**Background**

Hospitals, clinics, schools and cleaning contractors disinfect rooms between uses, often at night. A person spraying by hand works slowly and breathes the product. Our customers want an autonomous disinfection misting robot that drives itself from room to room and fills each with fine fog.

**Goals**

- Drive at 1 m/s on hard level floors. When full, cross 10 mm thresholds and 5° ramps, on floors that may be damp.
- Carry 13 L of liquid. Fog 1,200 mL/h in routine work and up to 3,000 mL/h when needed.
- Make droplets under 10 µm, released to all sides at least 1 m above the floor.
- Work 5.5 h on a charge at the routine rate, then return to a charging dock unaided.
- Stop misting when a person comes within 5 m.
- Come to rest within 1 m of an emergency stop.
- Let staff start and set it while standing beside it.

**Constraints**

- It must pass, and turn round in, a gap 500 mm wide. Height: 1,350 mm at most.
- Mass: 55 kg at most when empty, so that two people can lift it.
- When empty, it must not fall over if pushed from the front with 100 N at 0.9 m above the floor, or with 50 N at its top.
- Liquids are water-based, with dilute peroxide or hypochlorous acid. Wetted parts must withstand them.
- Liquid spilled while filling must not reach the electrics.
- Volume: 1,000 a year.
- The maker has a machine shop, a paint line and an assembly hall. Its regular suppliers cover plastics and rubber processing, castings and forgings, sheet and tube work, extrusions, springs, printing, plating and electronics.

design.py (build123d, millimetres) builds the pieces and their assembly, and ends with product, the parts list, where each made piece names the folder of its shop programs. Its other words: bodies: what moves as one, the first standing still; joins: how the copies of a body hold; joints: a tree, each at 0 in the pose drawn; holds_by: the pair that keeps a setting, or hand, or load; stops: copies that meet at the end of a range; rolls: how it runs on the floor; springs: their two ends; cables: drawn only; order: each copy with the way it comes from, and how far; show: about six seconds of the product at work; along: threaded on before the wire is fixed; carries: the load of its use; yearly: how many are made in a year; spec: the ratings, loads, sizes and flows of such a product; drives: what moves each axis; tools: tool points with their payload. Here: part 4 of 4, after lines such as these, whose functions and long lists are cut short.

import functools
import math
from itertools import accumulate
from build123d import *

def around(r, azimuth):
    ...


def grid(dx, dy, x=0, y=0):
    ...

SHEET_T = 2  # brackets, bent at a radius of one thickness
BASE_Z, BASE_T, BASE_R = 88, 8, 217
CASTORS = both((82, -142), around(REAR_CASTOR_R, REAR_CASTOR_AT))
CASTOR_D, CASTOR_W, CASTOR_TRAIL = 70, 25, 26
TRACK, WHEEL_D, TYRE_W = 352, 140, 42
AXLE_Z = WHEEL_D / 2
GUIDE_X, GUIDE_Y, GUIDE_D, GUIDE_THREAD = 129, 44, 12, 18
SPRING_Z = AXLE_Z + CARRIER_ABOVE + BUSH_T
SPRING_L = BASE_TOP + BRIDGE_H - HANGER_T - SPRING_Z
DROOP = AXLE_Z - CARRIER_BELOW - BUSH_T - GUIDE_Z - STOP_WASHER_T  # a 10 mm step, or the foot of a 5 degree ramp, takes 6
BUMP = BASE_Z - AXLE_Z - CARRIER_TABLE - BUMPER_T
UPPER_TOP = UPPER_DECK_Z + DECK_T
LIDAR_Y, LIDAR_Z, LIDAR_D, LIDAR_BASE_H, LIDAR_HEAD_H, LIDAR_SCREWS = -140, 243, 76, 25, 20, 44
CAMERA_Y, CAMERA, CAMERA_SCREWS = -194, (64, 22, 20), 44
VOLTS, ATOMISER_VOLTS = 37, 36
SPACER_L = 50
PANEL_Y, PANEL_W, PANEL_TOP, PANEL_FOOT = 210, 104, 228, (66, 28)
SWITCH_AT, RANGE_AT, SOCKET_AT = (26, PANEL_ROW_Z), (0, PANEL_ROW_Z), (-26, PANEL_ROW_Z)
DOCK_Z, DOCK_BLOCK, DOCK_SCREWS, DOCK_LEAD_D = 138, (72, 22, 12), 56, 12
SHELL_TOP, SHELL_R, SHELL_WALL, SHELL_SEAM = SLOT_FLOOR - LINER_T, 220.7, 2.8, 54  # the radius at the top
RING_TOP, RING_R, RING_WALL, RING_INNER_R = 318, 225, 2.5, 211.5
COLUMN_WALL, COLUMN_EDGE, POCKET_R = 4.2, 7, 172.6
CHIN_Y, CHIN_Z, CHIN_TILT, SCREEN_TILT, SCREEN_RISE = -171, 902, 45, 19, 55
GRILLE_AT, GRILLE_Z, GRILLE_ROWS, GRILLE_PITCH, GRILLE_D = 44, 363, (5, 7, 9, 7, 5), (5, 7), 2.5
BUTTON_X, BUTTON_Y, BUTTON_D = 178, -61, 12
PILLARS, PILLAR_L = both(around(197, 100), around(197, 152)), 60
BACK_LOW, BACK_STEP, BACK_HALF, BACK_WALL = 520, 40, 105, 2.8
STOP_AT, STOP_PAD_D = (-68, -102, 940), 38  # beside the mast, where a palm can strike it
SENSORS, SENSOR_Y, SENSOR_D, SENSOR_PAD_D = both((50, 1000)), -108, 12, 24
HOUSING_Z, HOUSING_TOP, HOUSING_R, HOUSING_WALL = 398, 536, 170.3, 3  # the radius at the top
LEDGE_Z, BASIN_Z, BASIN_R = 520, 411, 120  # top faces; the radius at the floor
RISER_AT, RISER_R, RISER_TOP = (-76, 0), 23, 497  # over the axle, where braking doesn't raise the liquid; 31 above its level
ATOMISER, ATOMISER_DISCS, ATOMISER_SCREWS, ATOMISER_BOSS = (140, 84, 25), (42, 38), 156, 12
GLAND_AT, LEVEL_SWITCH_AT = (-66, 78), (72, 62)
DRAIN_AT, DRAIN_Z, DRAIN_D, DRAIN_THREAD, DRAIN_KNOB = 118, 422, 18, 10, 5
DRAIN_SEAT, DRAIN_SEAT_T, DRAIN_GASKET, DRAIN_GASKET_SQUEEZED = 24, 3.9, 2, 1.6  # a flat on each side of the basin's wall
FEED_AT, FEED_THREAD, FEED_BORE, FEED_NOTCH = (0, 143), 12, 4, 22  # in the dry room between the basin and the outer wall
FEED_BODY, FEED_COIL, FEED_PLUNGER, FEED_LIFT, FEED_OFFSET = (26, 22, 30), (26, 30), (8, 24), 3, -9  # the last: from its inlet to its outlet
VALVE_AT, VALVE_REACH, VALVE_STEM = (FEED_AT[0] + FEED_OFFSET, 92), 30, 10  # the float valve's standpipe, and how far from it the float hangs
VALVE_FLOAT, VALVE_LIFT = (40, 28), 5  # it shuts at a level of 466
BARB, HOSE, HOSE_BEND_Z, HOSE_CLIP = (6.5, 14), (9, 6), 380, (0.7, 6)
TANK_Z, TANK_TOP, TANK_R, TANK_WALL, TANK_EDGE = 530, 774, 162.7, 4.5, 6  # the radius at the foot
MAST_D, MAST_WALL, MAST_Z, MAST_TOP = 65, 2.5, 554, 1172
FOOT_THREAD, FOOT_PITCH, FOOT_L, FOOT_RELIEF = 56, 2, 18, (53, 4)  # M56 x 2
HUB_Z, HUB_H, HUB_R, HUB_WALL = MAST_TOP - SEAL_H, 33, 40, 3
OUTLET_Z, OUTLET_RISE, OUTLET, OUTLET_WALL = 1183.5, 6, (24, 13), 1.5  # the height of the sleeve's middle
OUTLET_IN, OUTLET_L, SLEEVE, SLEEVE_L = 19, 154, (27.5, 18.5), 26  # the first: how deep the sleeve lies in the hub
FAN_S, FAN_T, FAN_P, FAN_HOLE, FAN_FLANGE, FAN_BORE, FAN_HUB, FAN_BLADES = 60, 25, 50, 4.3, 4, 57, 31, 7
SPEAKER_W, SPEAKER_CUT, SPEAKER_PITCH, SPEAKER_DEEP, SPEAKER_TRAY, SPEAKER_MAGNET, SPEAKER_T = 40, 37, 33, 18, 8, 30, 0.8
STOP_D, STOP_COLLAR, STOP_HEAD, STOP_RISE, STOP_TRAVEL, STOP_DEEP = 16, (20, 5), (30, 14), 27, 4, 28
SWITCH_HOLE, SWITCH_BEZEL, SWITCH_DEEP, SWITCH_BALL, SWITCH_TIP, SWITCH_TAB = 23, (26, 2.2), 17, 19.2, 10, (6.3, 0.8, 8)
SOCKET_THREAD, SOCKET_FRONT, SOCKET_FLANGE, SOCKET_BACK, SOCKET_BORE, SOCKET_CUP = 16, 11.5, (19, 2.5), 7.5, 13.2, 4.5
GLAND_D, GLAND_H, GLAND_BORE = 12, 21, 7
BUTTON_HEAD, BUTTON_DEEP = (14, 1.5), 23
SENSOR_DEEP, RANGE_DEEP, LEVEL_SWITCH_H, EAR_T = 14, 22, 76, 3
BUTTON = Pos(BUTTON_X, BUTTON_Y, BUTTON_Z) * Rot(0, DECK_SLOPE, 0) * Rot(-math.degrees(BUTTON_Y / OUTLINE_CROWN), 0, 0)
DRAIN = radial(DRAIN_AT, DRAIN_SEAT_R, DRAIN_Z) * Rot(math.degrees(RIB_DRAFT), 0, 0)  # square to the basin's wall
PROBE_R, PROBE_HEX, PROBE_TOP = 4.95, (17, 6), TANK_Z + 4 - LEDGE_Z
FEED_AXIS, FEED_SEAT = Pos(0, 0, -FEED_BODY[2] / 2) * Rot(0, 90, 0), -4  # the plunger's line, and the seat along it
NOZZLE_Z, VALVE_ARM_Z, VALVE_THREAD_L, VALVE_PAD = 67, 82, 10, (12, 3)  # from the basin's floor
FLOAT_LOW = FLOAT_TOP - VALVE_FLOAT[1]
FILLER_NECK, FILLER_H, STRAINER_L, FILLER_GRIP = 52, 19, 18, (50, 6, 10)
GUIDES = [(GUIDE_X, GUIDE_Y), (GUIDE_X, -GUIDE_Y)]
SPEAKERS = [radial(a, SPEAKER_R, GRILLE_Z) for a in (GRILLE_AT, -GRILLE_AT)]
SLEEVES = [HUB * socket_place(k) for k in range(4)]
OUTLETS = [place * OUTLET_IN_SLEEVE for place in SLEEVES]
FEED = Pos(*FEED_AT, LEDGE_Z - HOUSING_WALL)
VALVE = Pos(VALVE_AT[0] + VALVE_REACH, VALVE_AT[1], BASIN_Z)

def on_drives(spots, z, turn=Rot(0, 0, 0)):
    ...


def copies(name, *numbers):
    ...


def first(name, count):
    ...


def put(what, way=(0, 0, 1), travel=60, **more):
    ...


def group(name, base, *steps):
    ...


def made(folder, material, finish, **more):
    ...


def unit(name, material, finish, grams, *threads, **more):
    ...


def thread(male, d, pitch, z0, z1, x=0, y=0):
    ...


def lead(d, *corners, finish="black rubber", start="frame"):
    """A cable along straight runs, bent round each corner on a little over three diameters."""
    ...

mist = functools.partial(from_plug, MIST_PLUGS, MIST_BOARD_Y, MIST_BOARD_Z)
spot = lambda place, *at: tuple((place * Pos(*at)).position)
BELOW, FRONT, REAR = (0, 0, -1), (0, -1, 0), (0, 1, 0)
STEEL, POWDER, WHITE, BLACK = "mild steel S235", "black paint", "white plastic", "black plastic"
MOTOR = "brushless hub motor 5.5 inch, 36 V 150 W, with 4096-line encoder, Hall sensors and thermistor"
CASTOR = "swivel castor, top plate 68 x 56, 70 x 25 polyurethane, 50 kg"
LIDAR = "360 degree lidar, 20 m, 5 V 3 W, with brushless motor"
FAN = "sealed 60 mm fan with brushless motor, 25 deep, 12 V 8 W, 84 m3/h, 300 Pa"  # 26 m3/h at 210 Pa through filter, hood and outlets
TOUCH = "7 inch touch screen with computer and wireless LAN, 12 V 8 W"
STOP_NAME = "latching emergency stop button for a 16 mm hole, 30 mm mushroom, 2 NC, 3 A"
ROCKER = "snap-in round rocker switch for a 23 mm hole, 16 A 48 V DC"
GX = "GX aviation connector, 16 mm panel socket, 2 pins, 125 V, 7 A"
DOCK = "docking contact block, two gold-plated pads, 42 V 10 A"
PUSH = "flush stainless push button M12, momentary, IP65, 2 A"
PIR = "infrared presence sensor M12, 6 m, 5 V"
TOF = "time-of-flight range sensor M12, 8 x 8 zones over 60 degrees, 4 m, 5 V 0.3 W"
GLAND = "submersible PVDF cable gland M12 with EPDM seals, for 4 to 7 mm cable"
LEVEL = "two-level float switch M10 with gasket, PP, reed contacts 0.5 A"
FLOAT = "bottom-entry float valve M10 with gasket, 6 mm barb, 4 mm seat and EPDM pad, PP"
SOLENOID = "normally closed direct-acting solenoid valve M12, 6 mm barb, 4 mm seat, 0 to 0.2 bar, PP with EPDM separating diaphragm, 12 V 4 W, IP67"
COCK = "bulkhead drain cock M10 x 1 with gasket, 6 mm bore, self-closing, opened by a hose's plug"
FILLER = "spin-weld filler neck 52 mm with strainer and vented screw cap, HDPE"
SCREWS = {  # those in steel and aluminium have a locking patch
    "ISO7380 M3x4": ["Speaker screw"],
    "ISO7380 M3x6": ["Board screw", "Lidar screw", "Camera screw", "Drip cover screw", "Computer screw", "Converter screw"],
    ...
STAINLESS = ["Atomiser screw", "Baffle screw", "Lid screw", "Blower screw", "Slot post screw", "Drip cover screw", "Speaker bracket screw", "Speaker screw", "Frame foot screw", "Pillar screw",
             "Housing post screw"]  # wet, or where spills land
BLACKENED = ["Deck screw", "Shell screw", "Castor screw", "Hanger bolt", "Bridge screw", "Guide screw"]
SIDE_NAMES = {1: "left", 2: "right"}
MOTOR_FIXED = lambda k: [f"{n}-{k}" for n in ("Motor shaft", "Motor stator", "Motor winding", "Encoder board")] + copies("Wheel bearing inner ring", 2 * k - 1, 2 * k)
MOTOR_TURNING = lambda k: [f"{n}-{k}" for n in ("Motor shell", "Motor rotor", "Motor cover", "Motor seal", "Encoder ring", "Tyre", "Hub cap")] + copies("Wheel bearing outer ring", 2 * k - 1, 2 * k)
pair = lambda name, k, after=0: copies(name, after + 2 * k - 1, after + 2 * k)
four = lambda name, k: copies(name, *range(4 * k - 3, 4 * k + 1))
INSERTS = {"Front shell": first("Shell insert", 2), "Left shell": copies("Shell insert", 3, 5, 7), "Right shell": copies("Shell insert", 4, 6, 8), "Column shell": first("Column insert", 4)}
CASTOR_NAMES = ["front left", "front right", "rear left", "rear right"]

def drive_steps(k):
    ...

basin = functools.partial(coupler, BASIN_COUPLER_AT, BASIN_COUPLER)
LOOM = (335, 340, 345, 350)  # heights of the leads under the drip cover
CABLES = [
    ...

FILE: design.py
    lead(3, *mist("ring", LOOM[3]), (30, 20, LOOM[3]), (20, 185, LOOM[3]), (0, 190, UPPER_TOP + 4), (0, RING_INNER_R, UPPER_TOP + 4)),
    *[lead(3, *mist(f"{side} speaker", LOOM[0]), spot(place, 0, -8, -60), spot(place, 0, -8, -SPEAKER_DEEP)) for side, place in zip(SIDE_NAMES.values(), SPEAKERS)],
    lead(3, *mist("start", LOOM[0]), spot(BUTTON, 0, 0, -60), spot(BUTTON, 0, 0, -BUTTON_DEEP)),
    *[lead(d, *mist(name, z), (x, -28, z), *basin(-1, 25, x)[::-1]) for name, d, x, z in (("blower", 3, 8, LOOM[2]), ("feed", 4, 0, LOOM[3]), ("atomiser", 5, -8, LOOM[1]))],
    lead(3, *basin(1, 60, 12), (55, 160, 335), (55, 160, 380), (*LEVEL_SWITCH_AT, 380), (*LEVEL_SWITCH_AT, BASIN_Z - 10)),
    lead(3, *basin(1, 85, 7), (30, 180, 360), spot(FEED, 30, 0, -130), spot(FEED, 30, 0, -(FEED_BODY[2] + FEED_COIL[0]) / 2)),
    lead(3, *basin(1, 70, -8), (-45, 160, 350), (-45, 100, 350), (RISER_AT[0], 45, 350), (RISER_AT[0], 45, HOUSING_Z - 3), (RISER_AT[0], RISER_AT[1] + FAN_S / 2, HOUSING_Z - 3)),
    lead(5, *basin(1, 80), (-14, 170, 375), (*GLAND_AT, 375), (*GLAND_AT, 458), (-33, 62, 458), (-33, 62, BASIN_Z + ATOMISER[2])),
]

product = {
    "name": "Autonomous disinfectant misting robot",
    "yearly": 1000,
    "pieces": {
        "Base plate": made("base_plate", STEEL, POWDER),
        "Hanger": made("hanger", STEEL, POWDER),
        "Bridge": made("bridge", STEEL, POWDER),
        "Guide": made("guide", "stainless steel 303", "stainless steel"),
        "Carrier": made("carrier", "aluminium 6061-T6", "black anodised"),
        "Shaft clamp": made("shaft_clamp", STEEL, "zinc steel"),
        "Spring": made("spring", "spring steel", "zinc steel"),
        "Stop washer": made("stop_washer", "rubber NR", "black rubber"),
        "Deck post": made("deck_post", "free-cutting steel 11SMnPb30", "zinc steel"),
        "Housing post": made("housing_post", "aluminium 6061-T6", "aluminium"),
        "Battery pad": made("battery_pad", "foam", "dark grey foam"),
        "Battery strap": made("battery_strap", STEEL, "zinc steel"),
        "Service panel": made("service_panel", STEEL, "#5a6066 paint"),
        "Power board": made("power_board", "FR4", "green"),
        "Mist board": made("mist_board", "FR4", "green"),
        "Band": made("band", "ABS", "#67696b plastic"),
        "Front shell": made("front_shell", "ABS", WHITE),
        "Left shell": made("left_shell", "ABS", WHITE),
        "Right shell": made("right_shell", "ABS", WHITE),
        "Side panel": made("side_panel", "ABS", WHITE),
        "Front window": made("front_window", "PC", "#4a4a4c plastic"),
        "Scanner deck": made("scanner_deck", STEEL, POWDER),
        "Upper deck": made("upper_deck", STEEL, POWDER),
        "Lidar cradle": made("lidar_cradle", STEEL, POWDER),
        "Floor liner": made("floor_liner", "ABS", "#505052 plastic"),
        "Roof liner": made("roof_liner", "ABS", "#2c2c2e plastic"),
        "Slot post": made("slot_post", "aluminium 6061-T6", "black anodised"),
        "Cable tube": made("cable_tube", "acetal (POM)", BLACK),
        "Light ring": made("light_ring", "PC", "#70f4f8 plastic"),
        "Drip cover": made("drip_cover", "ABS", "light grey plastic"),
        "Speaker bracket": made("speaker_bracket", STEEL, POWDER),
        "Column shell": made("column_shell", "ABS", WHITE),
        "Back cover": made("back_cover", "ABS", WHITE),
        "Column frame": made("column_frame", STEEL, "zinc steel"),
        "Strip lens": made("strip_lens", "acrylic", "#70f4f8 plastic"),
        "Housing": made("housing", "PP", WHITE),
        "Lid": made("lid", "PP", WHITE, threads=[thread(False, FOOT_THREAD, FOOT_PITCH, MAST_Z, MAST_Z - FOOT_L)]),
        "Baffle": made("baffle", "PP", WHITE),
        "Tank": made("tank", "HDPE", WHITE),
        "Mast": made("mast", "PVC", WHITE),
        "Mast foot": made("mast_foot", "PVC", WHITE, threads=[thread(True, FOOT_THREAD, FOOT_PITCH, -FOOT_RELIEF[1], -FOOT_L)]),
        "Mast seal": made("mast_seal", "rubber EPDM", "black rubber"),
        "Tank cushion": made("tank_cushion", "rubber EPDM", "black rubber"),
        "Collar": made("collar", "PVC", "#d4d4d6 plastic"),
        "Hub": made("hub", "PVC", WHITE),
        "Outlet sleeve": made("outlet_sleeve", "rubber EPDM", "black rubber"),
        "Outlet tube": made("outlet_tube", "PVC", WHITE),
        "Overflow pipe": made("overflow_pipe", "PVC", BLACK),
        "Spill pipe": made("spill_pipe", "PVC", BLACK),
        "Air duct": made("air_duct", "rubber EPDM", "black rubber"),
        "Air filter": made("air_filter", "foam", "dark grey foam"),
        "Anti-tip leg": made("anti_tip_leg", "free-cutting steel 11SMnPb30", "zinc steel"),
        "Anti-tip glide": made("anti_tip_glide", "acetal (POM)", BLACK),
        **{name: {"bought": size, **({"finish": "stainless steel", "material": "stainless steel 316"} if name in STAINLESS else {"finish": "blackened steel"} if name in BLACKENED else {})}
           for size, names in SCREWS.items() for name in names},
        "Castor plate": unit(CASTOR, "zinc steel", POWDER, 110),
        "Castor fork": unit(CASTOR, "zinc steel", POWDER, 150),
        "Castor wheel": unit(CASTOR, "polyurethane rubber", "black rubber", 75),
        "Motor shaft": unit(MOTOR, "steel", "steel", 150),
        "Motor stator": unit(MOTOR, "electrical steel", "steel", 620),
        "Motor winding": unit(MOTOR, "copper", "copper", 350),
        "Encoder board": unit(MOTOR, "FR4", "green", 12),
        "Encoder ring": unit(MOTOR, "ferrite", "black ferrite", 10),
        "Wheel bearing inner ring": unit(MOTOR, "bearing steel", "steel", 10),
        "Wheel bearing outer ring": unit(MOTOR, "bearing steel", "steel", 20),
        "Motor rotor": unit(MOTOR, "steel", "nickel", 350),
        "Motor shell": unit(MOTOR, "aluminium", POWDER, 280),
        "Motor cover": unit(MOTOR, "aluminium", POWDER, 120),
        "Motor seal": unit(MOTOR, "rubber NBR", "black rubber", 3),
        "Tyre": unit(MOTOR, "rubber", "black rubber", 200),
        "Hub cap": unit(MOTOR, "aluminium", "#3c3c3e paint", 25),
        "Bush": unit("flanged composite bush 12 x 14 x 12, flange 20", "mild steel strip with sintered bronze and PTFE lining", "tin-plated steel", 4.9),
        "Bumper": {"bought": "FOOT 10x3"},
        "Grommet": unit("nylon snap bushing for a 16 mm hole in an 8 mm panel", "pa6", BLACK, 0.6, flexible=True),
        "Frame grommet": unit("nylon snap bushing for a 10 mm hole in a 2 mm panel", "pa6", BLACK, 0.2, flexible=True),
        "Battery": unit("lithium-ion battery pack 37 V 27.2 Ah, 10S8P of 3.4 Ah cells, with protection board and thermistor", "ABS", "#2456a8 plastic", 4600),
        "Computer": unit("fanless navigation computer with inertial unit, CAN and wireless LAN, 12 V 15 W", "aluminium", "aluminium", 330),
        "Motor driver": unit("dual hub motor servo driver, 24 to 48 V, 2 x 15 A, CAN, with brake resistor; ramps to a halt when its stop input opens or its supply fails, and then shorts the phases", "aluminium", "black anodised", 550),
        "Converter": unit("potted buck-boost converter, 28 to 48 V in, 36 V 6 A out, 96 %, with soft start and current limit, IP67", "aluminium", "aluminium", 320),
        "Main switch": unit(ROCKER, "pa6", BLACK, 6),
        "Main switch rocker": unit(ROCKER, "pc", BLACK, 2.5),
        "Charge socket": unit(GX, "zinc alloy, nickel plated", "nickel", 12, thread(True, SOCKET_THREAD, 1, 0, SOCKET_FRONT)),
        "Charge socket nut": unit(GX, "brass, nickel plated", "nickel", 1.4, thread(False, SOCKET_THREAD, 1, SHEET_T, SHEET_T + 2)),
        "Charge socket cap": unit("screw-on dust cap for a GX16 socket, with seal and tether", "pa6", BLACK, 1.2, thread(False, SOCKET_THREAD, 1, SHEET_T + 3, SOCKET_FRONT)),
        "Dock block": unit(DOCK, "pa6", BLACK, 25, *[thread(False, 4, 0.7, 0, DOCK_BLOCK[2] - 4, x) for x in (DOCK_SCREWS / 2, -DOCK_SCREWS / 2)]),
        "Dock contact": unit(DOCK, "copper", "gold", 9),
        "Lidar base": unit(LIDAR, "aluminium", BLACK, 130, *[thread(False, 3, 0.5, 0, 6, x, y) for x, y in grid(LIDAR_SCREWS, LIDAR_SCREWS)]),
        "Lidar head": unit(LIDAR, "pc", BLACK, 60),
        "Camera": unit("near-infrared depth camera, 6 m, 5 V 2 W", "aluminium", BLACK, 45, *[thread(False, 3, 0.5, CAMERA[2], CAMERA[2] - 6, x) for x in (CAMERA_SCREWS / 2, -CAMERA_SCREWS / 2)]),
        "Ring lamp": unit("self-adhesive LED strip 10 mm, 1330 long, cyan, 12 V 6 W", "silicone", WHITE, 35),
        "Strip lamp": unit("self-adhesive LED strip 10 mm, 300 long, cyan, 12 V 1.5 W", "silicone", WHITE, 8),
        "Spacer": unit("brass standoff M3 x 50, male-female", "brass", "brass", 11, thread(True, 3, 0.5, 0, -6), thread(False, 3, 0.5, SPACER_L, SPACER_L - 6)),
        "Pillar": unit("brass standoff M4 x 60, male-female", "brass", "brass", 21, thread(True, 4, 0.7, 0, -8), thread(False, 4, 0.7, PILLAR_L, PILLAR_L - 8)),
        "Speaker": unit("voice loudspeaker 40 mm square, 8 ohm 3 W", "zinc steel", "black paper", 44),
        "Screen glass": unit(TOUCH, "glass", "#0a1440 paint", 75),
        "Screen body": unit(TOUCH, "aluminium", "aluminium", 300),
        "Start button": unit(PUSH, "stainless steel 304", "stainless steel", 6, thread(True, BUTTON_D, 0.75, 0, -12)),
        "Start button nut": unit(PUSH, "nickel brass", "nickel", 1.1, thread(False, BUTTON_D, 0.75, -COLUMN_WALL, -COLUMN_WALL - 3)),
        "Stop button": unit(STOP_NAME, "pa6", "yellow plastic", 5, thread(True, STOP_D, 1, -9.5, -0.5)),
        "Stop button head": unit(STOP_NAME, "pa6", "red plastic", 6),
        "Stop button nut": unit(STOP_NAME, "pa6", "grey plastic", 1.5, thread(False, STOP_D, 1, -BACK_WALL - 4, -BACK_WALL)),
        "Stop button contacts": unit(STOP_NAME, "pa6", "grey plastic", 5),
        "Presence sensor": unit(PIR, "HDPE", WHITE, 5, thread(True, SENSOR_D, 1, 0, -SENSOR_DEEP)),
        "Presence sensor nut": unit(PIR, "pa6", BLACK, 0.5, thread(False, SENSOR_D, 1, -BACK_WALL, -BACK_WALL - 3)),
        "Presence radar": unit("self-adhesive 24 GHz presence radar module, 6 m over 120 degrees, 5 V 0.4 W", "FR4", "green", 4),
        "Range sensor": unit(TOF, "aluminium", BLACK, 8, thread(True, SENSOR_D, 1, 0, -RANGE_DEEP)),
        "Range sensor nut": unit(TOF, "nickel brass", "nickel", 1.1, thread(False, SENSOR_D, 1, -SHEET_T, -SHEET_T - 3)),
        "Ethernet coupler": unit("self-adhesive RJ45 coupler", "ABS", "light grey plastic", 9),
        "Basin coupler": unit("sealed 10-pole plug and socket, IP67, 7.5 A, on a self-adhesive clip", "pa6", BLACK, 30),
        "Atomiser": unit("ultrasonic atomiser, six 1.7 MHz discs, 3000 mL/h, 36 V 180 W, with dry-run and thermal cut-out", "stainless steel 316", "stainless steel", 1100),
        "Gland": unit(GLAND, "pvdf", "light grey", 4, thread(True, GLAND_D, 1.5, 0, -8)),
        "Gland nut": unit(GLAND, "pvdf", "light grey", 1, thread(False, GLAND_D, 1.5, 0, -5)),
        "Level switch": unit(LEVEL, "PP", WHITE, 14, thread(True, 10, 1.5, 0, -10)),
        "Level switch nut": unit(LEVEL, "PP", WHITE, 1, thread(False, 10, 1.5, 0, -5)),
        "Blower frame": unit(FAN, "pbt, glass-filled", BLACK, 38),
        "Blower rotor": unit(FAN, "pbt, glass-filled, on a steel ring magnet", "dark grey plastic", 26),
        "Drain cock": unit(COCK, "stainless steel 316", "stainless steel", 44, thread(True, DRAIN_THREAD, 1, 0, -9)),
        "Drain cock gasket": unit(COCK, "rubber EPDM", "black rubber", 0.4),
        "Drain cock knob": unit(COCK, "PP", BLACK, 1.4),
        "Drain cock nut": unit(COCK, "stainless steel 316", "stainless steel", 2, thread(False, DRAIN_THREAD, 1, -DRAIN_SEAT_T, -DRAIN_SEAT_T - 4)),
        "Duckbill": unit("duckbill check valve for a 14 mm spout, opens at 4 mbar", "rubber EPDM", "black rubber", 1.5),
        "Foot seal": {"bought": "ORING 60x3", "material": "rubber EPDM"},
        "Basin seal": {"bought": "ORING 242x4", "material": "rubber EPDM"},
        "Float valve": unit(FLOAT, "PP", "grey plastic", 22, thread(True, VALVE_STEM, 1.5, 0, -VALVE_THREAD_L, -VALVE_REACH)),
        "Valve float": unit(FLOAT, "PP", WHITE, 12),
        "Valve pad": unit(FLOAT, "rubber EPDM", "black rubber", 0.4),
        "Float valve nut": unit(FLOAT, "PP", "grey plastic", 1, thread(False, VALVE_STEM, 1.5, 0, -5)),
        "Feed valve": unit(SOLENOID, "PP", WHITE, 15, thread(True, FEED_THREAD, 1, 0, HOUSING_WALL + PROBE_HEX[1] - 1)),
        "Feed valve coil": unit(SOLENOID, "copper, potted in pbt", BLACK, 60),
        "Feed valve plunger": unit(SOLENOID, "stainless steel 430, faced with rubber EPDM", "stainless steel", 8),
        "Probe": unit("sealed 10 mm tank probe M12, with 0.2 mm gauze and gasket, PVDF", "pvdf", "light grey", 2.5, thread(False, FEED_THREAD, 1, 0, PROBE_HEX[1] - 1)),
        "Feed hose": unit("EPDM hose 6 x 9, 210 long", "rubber EPDM", "black rubber", 9, tube=HOSE[0]),
        "Hose clip": unit("spring band clip for a 9 mm hose", "stainless spring steel 301", "stainless steel", 1.2, flexible=True),
        "Tank outlet": unit("spin-weld tank outlet with self-closing poppet, for a 10 mm probe, HDPE", "HDPE", WHITE, 5),
        "Filler neck": unit(FILLER, "HDPE", WHITE, 24, thread(True, FILLER_NECK, 3, 5, FILLER_H)),
        "Filler cap": unit(FILLER, "HDPE", WHITE, 14, thread(False, FILLER_NECK, 3, 6, FILLER_H)),
    },
    "bodies": {
        "frame": ["Base plate-1"],
        **{f"{side} carrier": [f"Carrier-{k}", f"Shaft clamp-{k}", *four("Clamp screw", k), *pair("Bush", k), *pair("Bush", k, 4), *pair("Bumper", k), *MOTOR_FIXED(k)] for k, side in SIDE_NAMES.items()},
        **{f"{side} wheel": MOTOR_TURNING(k) for k, side in SIDE_NAMES.items()},
        **{f"{name} fork": [f"Castor fork-{k}"] for k, name in enumerate(CASTOR_NAMES, 1)},
        **{f"{name} castor": [f"Castor wheel-{k}"] for k, name in enumerate(CASTOR_NAMES, 1)},
        "lidar head": ["Lidar head-1"], "blower rotor": ["Blower rotor-1"], "float": ["Valve float-1", "Valve pad-1"], "plunger": ["Feed valve plunger-1"],
        "stop head": ["Stop button head-1"], "rocker": ["Main switch rocker-1"],
    },
    "joins": [
        *[[copy, f"Carrier-{k}", "press"] for k in SIDE_NAMES for copy in pair("Bush", k) + pair("Bush", k, 4)],
        *[[copy, f"Carrier-{k}", "glue"] for k in SIDE_NAMES for copy in pair("Bumper", k)],
        *[[f"Stop washer-{k}", f"Guide-{k}", "press"] for k in range(1, 5)],  # stretched over the guides
        *[[copy, "Base plate-1", "snap"] for copy in first("Grommet", 2)], ["Frame grommet-1", "Column frame-1", "snap"],
        ["Battery pad-1", "Base plate-1", "glue"], ["Battery pad-2", "Battery strap-1", "glue"],
        *[[copy, owner, "press"] for name, owner in (("Hanger dowel", "Base plate-1"), ("Strap nut", "Battery strap-1"), ("Clinch standoff", "Upper deck-1")) for copy in first(name, 4)],
        *[[f"{name}-1", "Upper deck-1", "glue"] for name in ("Overflow pipe", "Spill pipe", "Air duct", "Ethernet coupler", "Basin coupler")],  # pipes and duct are bedded in sealant
        ["Air filter-1", "Air duct-1", "press"], ["Duckbill-1", "Housing-1", "press"], ["Presence radar-1", "Column frame-1", "glue"],
        ["Main switch-1", "Service panel-1", "snap"], *[[copy, "Dock block-1", "press"] for copy in first("Dock contact", 2)],  # the contacts come moulded in
        *[[copy, f"{shell}-1", "press"] for shell, inserts in INSERTS.items() for copy in inserts],  # melted in with a hot tip
        ["Front window-1", "Front shell-1", "glue"], ["Side panel-1", "Left shell-1", "glue"], ["Side panel-2", "Right shell-1", "glue"],
        ["Ring lamp-1", "Light ring-1", "glue"], ["Strip lamp-1", "Column frame-1", "glue"], ["Strip lens-1", "Column shell-1", "glue"], ["Screen glass-1", "Column shell-1", "glue"],
        ["Tank outlet-1", "Tank-1", "weld"], ["Filler neck-1", "Tank-1", "weld"],  # spin-welded
        *[["Feed hose-1", other, "press"] for other in ("Feed valve-1", "Float valve-1")], *[[copy, "Feed hose-1", "clamp"] for copy in first("Hose clip", 2)],  # stretched over the barbs
        ["Tank cushion-1", "Collar-1", "glue"], ["Mast foot-1", "Mast-1", "glue"],
        ["Basin seal-1", "Housing-1", "press"], ["Foot seal-1", "Mast foot-1", "press"],  # squeezed between their seats and the lid
        ["Mast seal-1", "Hub-1", "press"], ["Mast seal-1", "Mast-1", "press"], ["Tank cushion-1", "Mast-1", "press"],  # squeezed rubber, in which the mast can be turned
        *[[f"Outlet sleeve-{k}", other, "press"] for k in range(1, 5) for other in ("Hub-1", f"Outlet tube-{k}")],
    ],
    "joints": [
        *[{"name": f"{side} suspension", "type": "slide", "on": "frame", "moves": f"{side} carrier", "at": [(3 - 2 * k) * GUIDE_X, GUIDE_Y, AXLE_Z], "axis": [0, 0, 1], "range": [-DROOP, BUMP]} for k, side in SIDE_NAMES.items()],
        *[{"name": f"{side} wheel", "type": "hinge", "on": f"{side} carrier", "moves": f"{side} wheel", "at": [(3 - 2 * k) * TRACK / 2, 0, AXLE_Z], "axis": [1, 0, 0]} for k, side in SIDE_NAMES.items()],
        *[{"name": f"{name} swivel", "type": "hinge", "on": "frame", "moves": f"{name} fork", "at": [x, y, BASE_Z], "axis": [0, 0, 1]} for name, (x, y) in zip(CASTOR_NAMES, CASTORS)],
        *[{"name": f"{name} castor", "type": "hinge", "on": f"{name} fork", "moves": f"{name} castor", "at": [x, y - CASTOR_TRAIL, CASTOR_D / 2], "axis": [1, 0, 0]} for name, (x, y) in zip(CASTOR_NAMES, CASTORS)],
        {"name": "lidar", "type": "hinge", "on": "frame", "moves": "lidar head", "at": [0, LIDAR_Y, LIDAR_Z + LIDAR_BASE_H], "axis": [0, 0, 1]},
        {"name": "blower", "type": "hinge", "on": "frame", "moves": "blower rotor", "at": [*RISER_AT, HOUSING_Z], "axis": [0, 0, 1]},
        {"name": "float valve", "type": "slide", "on": "frame", "moves": "float", "at": list(spot(VALVE, 0, 0, FLOAT_LOW)), "axis": [0, 0, 1], "range": [0, VALVE_LIFT], "holds_by": "load"},
        {"name": "feed valve", "type": "slide", "on": "frame", "moves": "plunger", "at": list(spot(FEED * FEED_AXIS, 0, 0, 0)), "axis": [1, 0, 0], "range": [0, FEED_LIFT]},
        {"name": "stop button", "type": "slide", "on": "frame", "moves": "stop head", "at": list(STOP_AT), "axis": [0, -1, 0], "range": [0, STOP_TRAVEL]},
        {"name": "main switch", "type": "hinge", "on": "frame", "moves": "rocker", "at": [SWITCH_AT[0], PANEL_Y, SWITCH_AT[1]], "axis": [-1, 0, 0], "range": [0, 2 * SWITCH_TIP]},
    ],
    "stops": [
        *[{"joint": f"{side} suspension", "at": -DROOP, "between": [f"Bush-{2 * k + 3}", f"Stop washer-{2 * k - 1}"]} for k, side in SIDE_NAMES.items()],
        *[{"joint": f"{side} suspension", "at": BUMP, "between": [f"Bumper-{2 * k}", "Base plate-1"]} for k, side in SIDE_NAMES.items()],
        *[{"joint": "float valve", "at": at, "between": [copy, "Float valve-1"]} for at, copy in ((0, "Valve float-1"), (VALVE_LIFT, "Valve pad-1"))],
        *[{"joint": "feed valve", "at": at, "between": ["Feed valve plunger-1", copy]} for at, copy in ((0, "Feed valve-1"), (FEED_LIFT, "Feed valve coil-1"))],
    ],
    "springs": [{"copy": f"Spring-{k}", "from": [f"{SIDE_NAMES[(k + 1) // 2]} carrier", list(place.position)], "to": ["frame", list(spot(place, 0, 0, SPRING_L))]}
                for k, place in enumerate(on_drives(GUIDES, SPRING_Z), 1)],

    "drives": [
        *[{"joint": f"{side} wheel", "by": [f"Motor stator-{k}", f"Motor rotor-{k}"], "rated": 3.5, "peak": 10, "speed": 820, "brake": False} for k, side in SIDE_NAMES.items()],  # 1 m/s
        {"joint": "lidar", "by": ["Lidar base-1", "Lidar head-1"], "rated": 0.005, "peak": 0.015, "speed": 3600, "brake": False},
        {"joint": "blower", "by": ["Blower frame-1", "Blower rotor-1"], "rated": 0.004, "peak": 0.008, "speed": 66000, "brake": False},
        {"joint": "feed valve", "by": ["Feed valve coil-1", "Feed valve plunger-1"], "rated": 2, "peak": 2, "speed": 150, "brake": False},
    ],
    "tools": [{"on": "Tank-1", "at": [0, 0, TANK_Z + 100], "payload_kg": 13}],  # the liquid
    "carries": [{"on": ["Tank-1"], "newtons": 128}],
    "rolls": {"along": [0, -1, 0], "wheels": [*[[f"{side} wheel", f"Tyre-{k}"] for k, side in SIDE_NAMES.items()], *[[f"{name} castor", f"Castor wheel-{k}"] for k, name in enumerate(CASTOR_NAMES, 1)]]},
    "cables": CABLES,
    "order": [
        {"put": ["Base plate-1"]},
        put(first("Grommet", 2)),
        *[put([f"Castor plate-{k}", f"Castor fork-{k}", f"Castor wheel-{k}"], BELOW) for k in range(1, 5)],
        put(first("Castor screw", 8), BELOW, 100),
        *[{"put": copies("Castor screw", k, k + 1), "path": [[0, 0, -11], [aside, 0, -11], [aside, 0, -100]]} for k, aside in zip((9, 11, 13, 15), (-20, 20, -20, 20))],  # the fork is swung out of the driver's way
        put("Anti-tip leg-1", BELOW), put("Anti-tip glide-1", BELOW), put("Anti-tip washer-1", BELOW), put("Anti-tip screw-1", BELOW, 100),
        *drive_steps(1), *drive_steps(2),
        put("Band-1", travel=100), put(first("Band screw", 8)),
        put(first("Deck post", 4)), put(first("Post screw", 4), BELOW),
        put("Battery pad-1"), put("Battery-1"),
        group("strap", "Battery strap-1", put(first("Strap nut", 4), travel=100), put("Battery pad-2", BELOW, 100)),
        put("@strap", travel=100), put(first("Strap screw", 4), BELOW),
        put("Motor driver-1"), put(first("Driver screw", 4)), put(four("Spacer", 1)), put("Power board-1"), put(first("Board screw", 4)),
        group("panel", "Service panel-1", put(["Dock block-1", *first("Dock contact", 2)], REAR), put(first("Dock screw", 2), FRONT), put("Charge socket-1", FRONT), put("Charge socket nut-1", REAR),
              put("Charge socket cap-1", REAR)),
        put("@panel", travel=120), put(first("Panel screw", 2)), put(["Main switch-1", "Main switch rocker-1"], REAR), put("Range sensor-1", REAR), put("Range sensor nut-1", FRONT, 25),
        group("lidar", "Lidar cradle-1", put(["Lidar base-1", "Lidar head-1"]), put(first("Lidar screw", 4), BELOW), put("Camera-1", BELOW), put(first("Camera screw", 2))),
        group("scanner deck", "Scanner deck-1", put("@lidar", BELOW), put(first("Cradle screw", 4), BELOW), put("Computer-1", BELOW), put(first("Computer screw", 4), BELOW),
              put("Converter-1", BELOW), put(first("Converter screw", 4), BELOW), put("Floor liner-1"), put(first("Slot post", 4)), put(four("Slot post screw", 1), BELOW)),
        put("@scanner deck"), put(first("Deck screw", 4)),
        *[group(f"{side} shell", f"{side.title()} shell-1", put(INSERTS[f"{side.title()} shell"]), put(f"Side panel-{k}", (*around(-1, (3 - 2 * k) * SHELL_SEAM), 0))) for k, side in SIDE_NAMES.items()],
        group("front shell", "Front shell-1", put(INSERTS["Front shell"]), put("Front window-1", REAR)),
        *[put(f"@{side} shell", (3 - 2 * k, 0, 0), 240) for k, side in SIDE_NAMES.items()], put("@front shell", FRONT, 120), put(first("Shell screw", 8)),
        put(first("Cable tube", 2)), put("Roof liner-1"),
        group("ring", "Light ring-1", put("Ring lamp-1", BELOW, 20)),
        *[group(f"speaker {k}", f"Speaker bracket-{k}", put(f"Speaker-{k}", way := (*around(1, (3 - 2 * k) * GRILLE_AT), 0)), put(four("Speaker screw", k), way)) for k in SIDE_NAMES],
        group("frame", "Column frame-1", put(["Strip lamp-1", "Presence radar-1"], FRONT), put("Frame grommet-1", REAR)),
        group("back", "Back cover-1", put(["Stop button-1", "Stop button head-1"], REAR), put("Stop button nut-1", FRONT), put("Stop button contacts-1", FRONT),
              put(first("Presence sensor", 2), REAR), put(first("Presence sensor nut", 2), FRONT)),
        group("column", "Column shell-1", put(INSERTS["Column shell"], BELOW), put(first("Pillar", 4), BELOW), put("Strip lens-1", REAR),
              put(["Screen glass-1", "Screen body-1"], spot(Rot(-SCREEN_TILT, 0, 0), 0, -1, 0)), put("Start button-1", way := spot(Rot(*BUTTON.orientation), 0, 0, 1)), put("Start button nut-1", [-v for v in way], 25),
              {"put": ["@frame"], "path": [[0, 150, 0], [0, 150, 750]]}, put(first("Frame screw", 4), REAR), put("@back", REAR, 100), put(first("Back cover screw", 6), REAR)),
        group("upper body", "Upper deck-1", put(first("Clinch standoff", 4), BELOW), put("Mist board-1"), put(four("Spacer", 2)), put(["Air duct-1", "Ethernet coupler-1", "Basin coupler-1"]), put("Air filter-1", travel=90),
              put(["@speaker 1", "@speaker 2"]), put(first("Speaker bracket screw", 4)), put("@ring"), put("@column", travel=120), put(first("Pillar screw", 4), BELOW), {"put": first("Frame foot screw", 2), "path": [[0, 0, 150], [0, 420, 150]]},
              put(first("Housing post", 6)), put(first("Housing post screw", 6), BELOW)),
        put("@upper body"), {"put": four("Slot post screw", 2), "path": [[0, 0, 150], [0, 420, 150]]},
        put(["Overflow pipe-1", "Spill pipe-1"], travel=450), {"put": ["Drip cover-1"], "path": [[0, 0, 175], [0, 420, 175]]}, put(first("Drip cover screw", 4)),
        group("hose", "Feed hose-1", put(first("Hose clip", 2), travel=20)),
        group("basin", "Housing-1", put("Gland-1", travel=130), put("Gland nut-1", BELOW), put("Level switch-1", travel=140), put("Level switch nut-1", BELOW), put("Atomiser-1", travel=130),
              put(first("Atomiser screw", 2), travel=130), put(["Blower frame-1", "Blower rotor-1"], BELOW), put(first("Blower screw", 4), BELOW), put("Duckbill-1", BELOW),
              put(["Float valve-1", "Valve float-1", "Valve pad-1"], travel=140), put("Float valve nut-1", BELOW),
              put(["Feed valve-1", "Feed valve coil-1", "Feed valve plunger-1"], BELOW, 140), put("Probe-1"), put("@hose", BELOW, 100),
              put(["Drain cock-1", "Drain cock gasket-1", "Drain cock knob-1"], Plane(DRAIN).z_dir, 80),
              {"put": ["Drain cock nut-1"], "path": [[*around(-8, DRAIN_AT), 0], [*around(-8, DRAIN_AT), 130]]}, put("Basin seal-1")),
        {"put": ["@basin"], "path": [[0, 0, 160], [0, 400, 160]]},
        group("lid", "Lid-1", put("Baffle-1", BELOW, 80), put(first("Baffle screw", 3), BELOW)),
        {"put": ["@lid"], "path": [[0, 0, 100], [0, 400, 100]]}, put(first("Lid screw", 6)),
        group("tank", "Tank-1", put("Tank outlet-1", BELOW), put("Filler neck-1", travel=70), put("Filler cap-1")),
        {"put": ["@tank"], "path": [[0, 0, 41], [0, 400, 41]]},
        group("mast", "Mast-1", put("Collar-1", BELOW, 250), put("Tank cushion-1", BELOW, 250), put("Mast foot-1", BELOW), put("Foot seal-1", BELOW)),
        put("@mast", travel=500),
        group("head", "Hub-1", put("Mast seal-1", BELOW),
              *[put(f"{name}-{k + 1}", Plane(places[k]).z_dir) for k in range(4) for name, places in (("Outlet sleeve", SLEEVES), ("Outlet tube", OUTLETS))]),
        put("@head"),
    ],
    "show": [
        {"light": True, "move": {"lidar": 360, "blower": 720}, "seconds": 0.6},
        {"move": {"roll": -300, "lidar": 1080, "blower": 2160, "float valve": VALVE_LIFT}, "seconds": 1.4},
        {"move": {**{f"{name} swivel": 180 for name in CASTOR_NAMES}, "lidar": 1440, "blower": 2880}, "seconds": 0.8},
        {"move": {"roll": 500, "lidar": 2880, "blower": 5760, "float valve": 0, "feed valve": FEED_LIFT}, "seconds": 2.4},
        {"move": {"left suspension": BUMP, "right suspension": BUMP, "lidar": 3240, "blower": 6480}, "seconds": 0.4},
        {"move": {"left suspension": 0, "right suspension": 0, "lidar": 3600, "blower": 7200, "feed valve": 0}, "seconds": 0.4},
    ],
    # 1,006 Wh last 7.2 h at the usual 1,200 mL/h, 5.5 h of them for work: atomiser 72 W, the other loads 44 W, driving and losses 24 W. At 3,000 mL/h it takes 250 W, and lasts 4 h with 1 L of the tank left.
    "spec": {"size": [2 * RING_R, 2 * RING_R, None], "grams": 47000, "volts": VOLTS, "watts": 140, "run_hours": 5.5,
             "loads": [{"on": "Hub-1", "newtons": 50, "way": list(REAR), "at": [0, -HUB_R, OUTLET_Z]},  # a knock, and a push at which the robot rolls away or, with its castors blocked, rocks back onto its glide
                       {"on": "Column shell-1", "newtons": 100, "way": list(REAR), "at": [0, CHIN_Y, CHIN_Z]}],
             "flows": [*[{"of": "air", "bar": 0.002, "in": [*RISER_AT, HOUSING_Z + 5], "out": list(spot(place, 0, 0, OUTLET_L - 3)), "bore": 8} for place in OUTLETS],
                       *[{"of": "water", "bar": 0.03, "in": [*FEED_AT, TANK_Z + TANK_WALL + 3], "out": list(spot(VALVE, 0, 12, NOZZLE_Z + 2)), "bore": 3,
                          "open": {"feed valve": FEED_LIFT, "float valve": 0}, "shut": {"feed valve": feed, "float valve": level}} for feed, level in ((0, 0), (FEED_LIFT, VALVE_LIFT))]]},
}
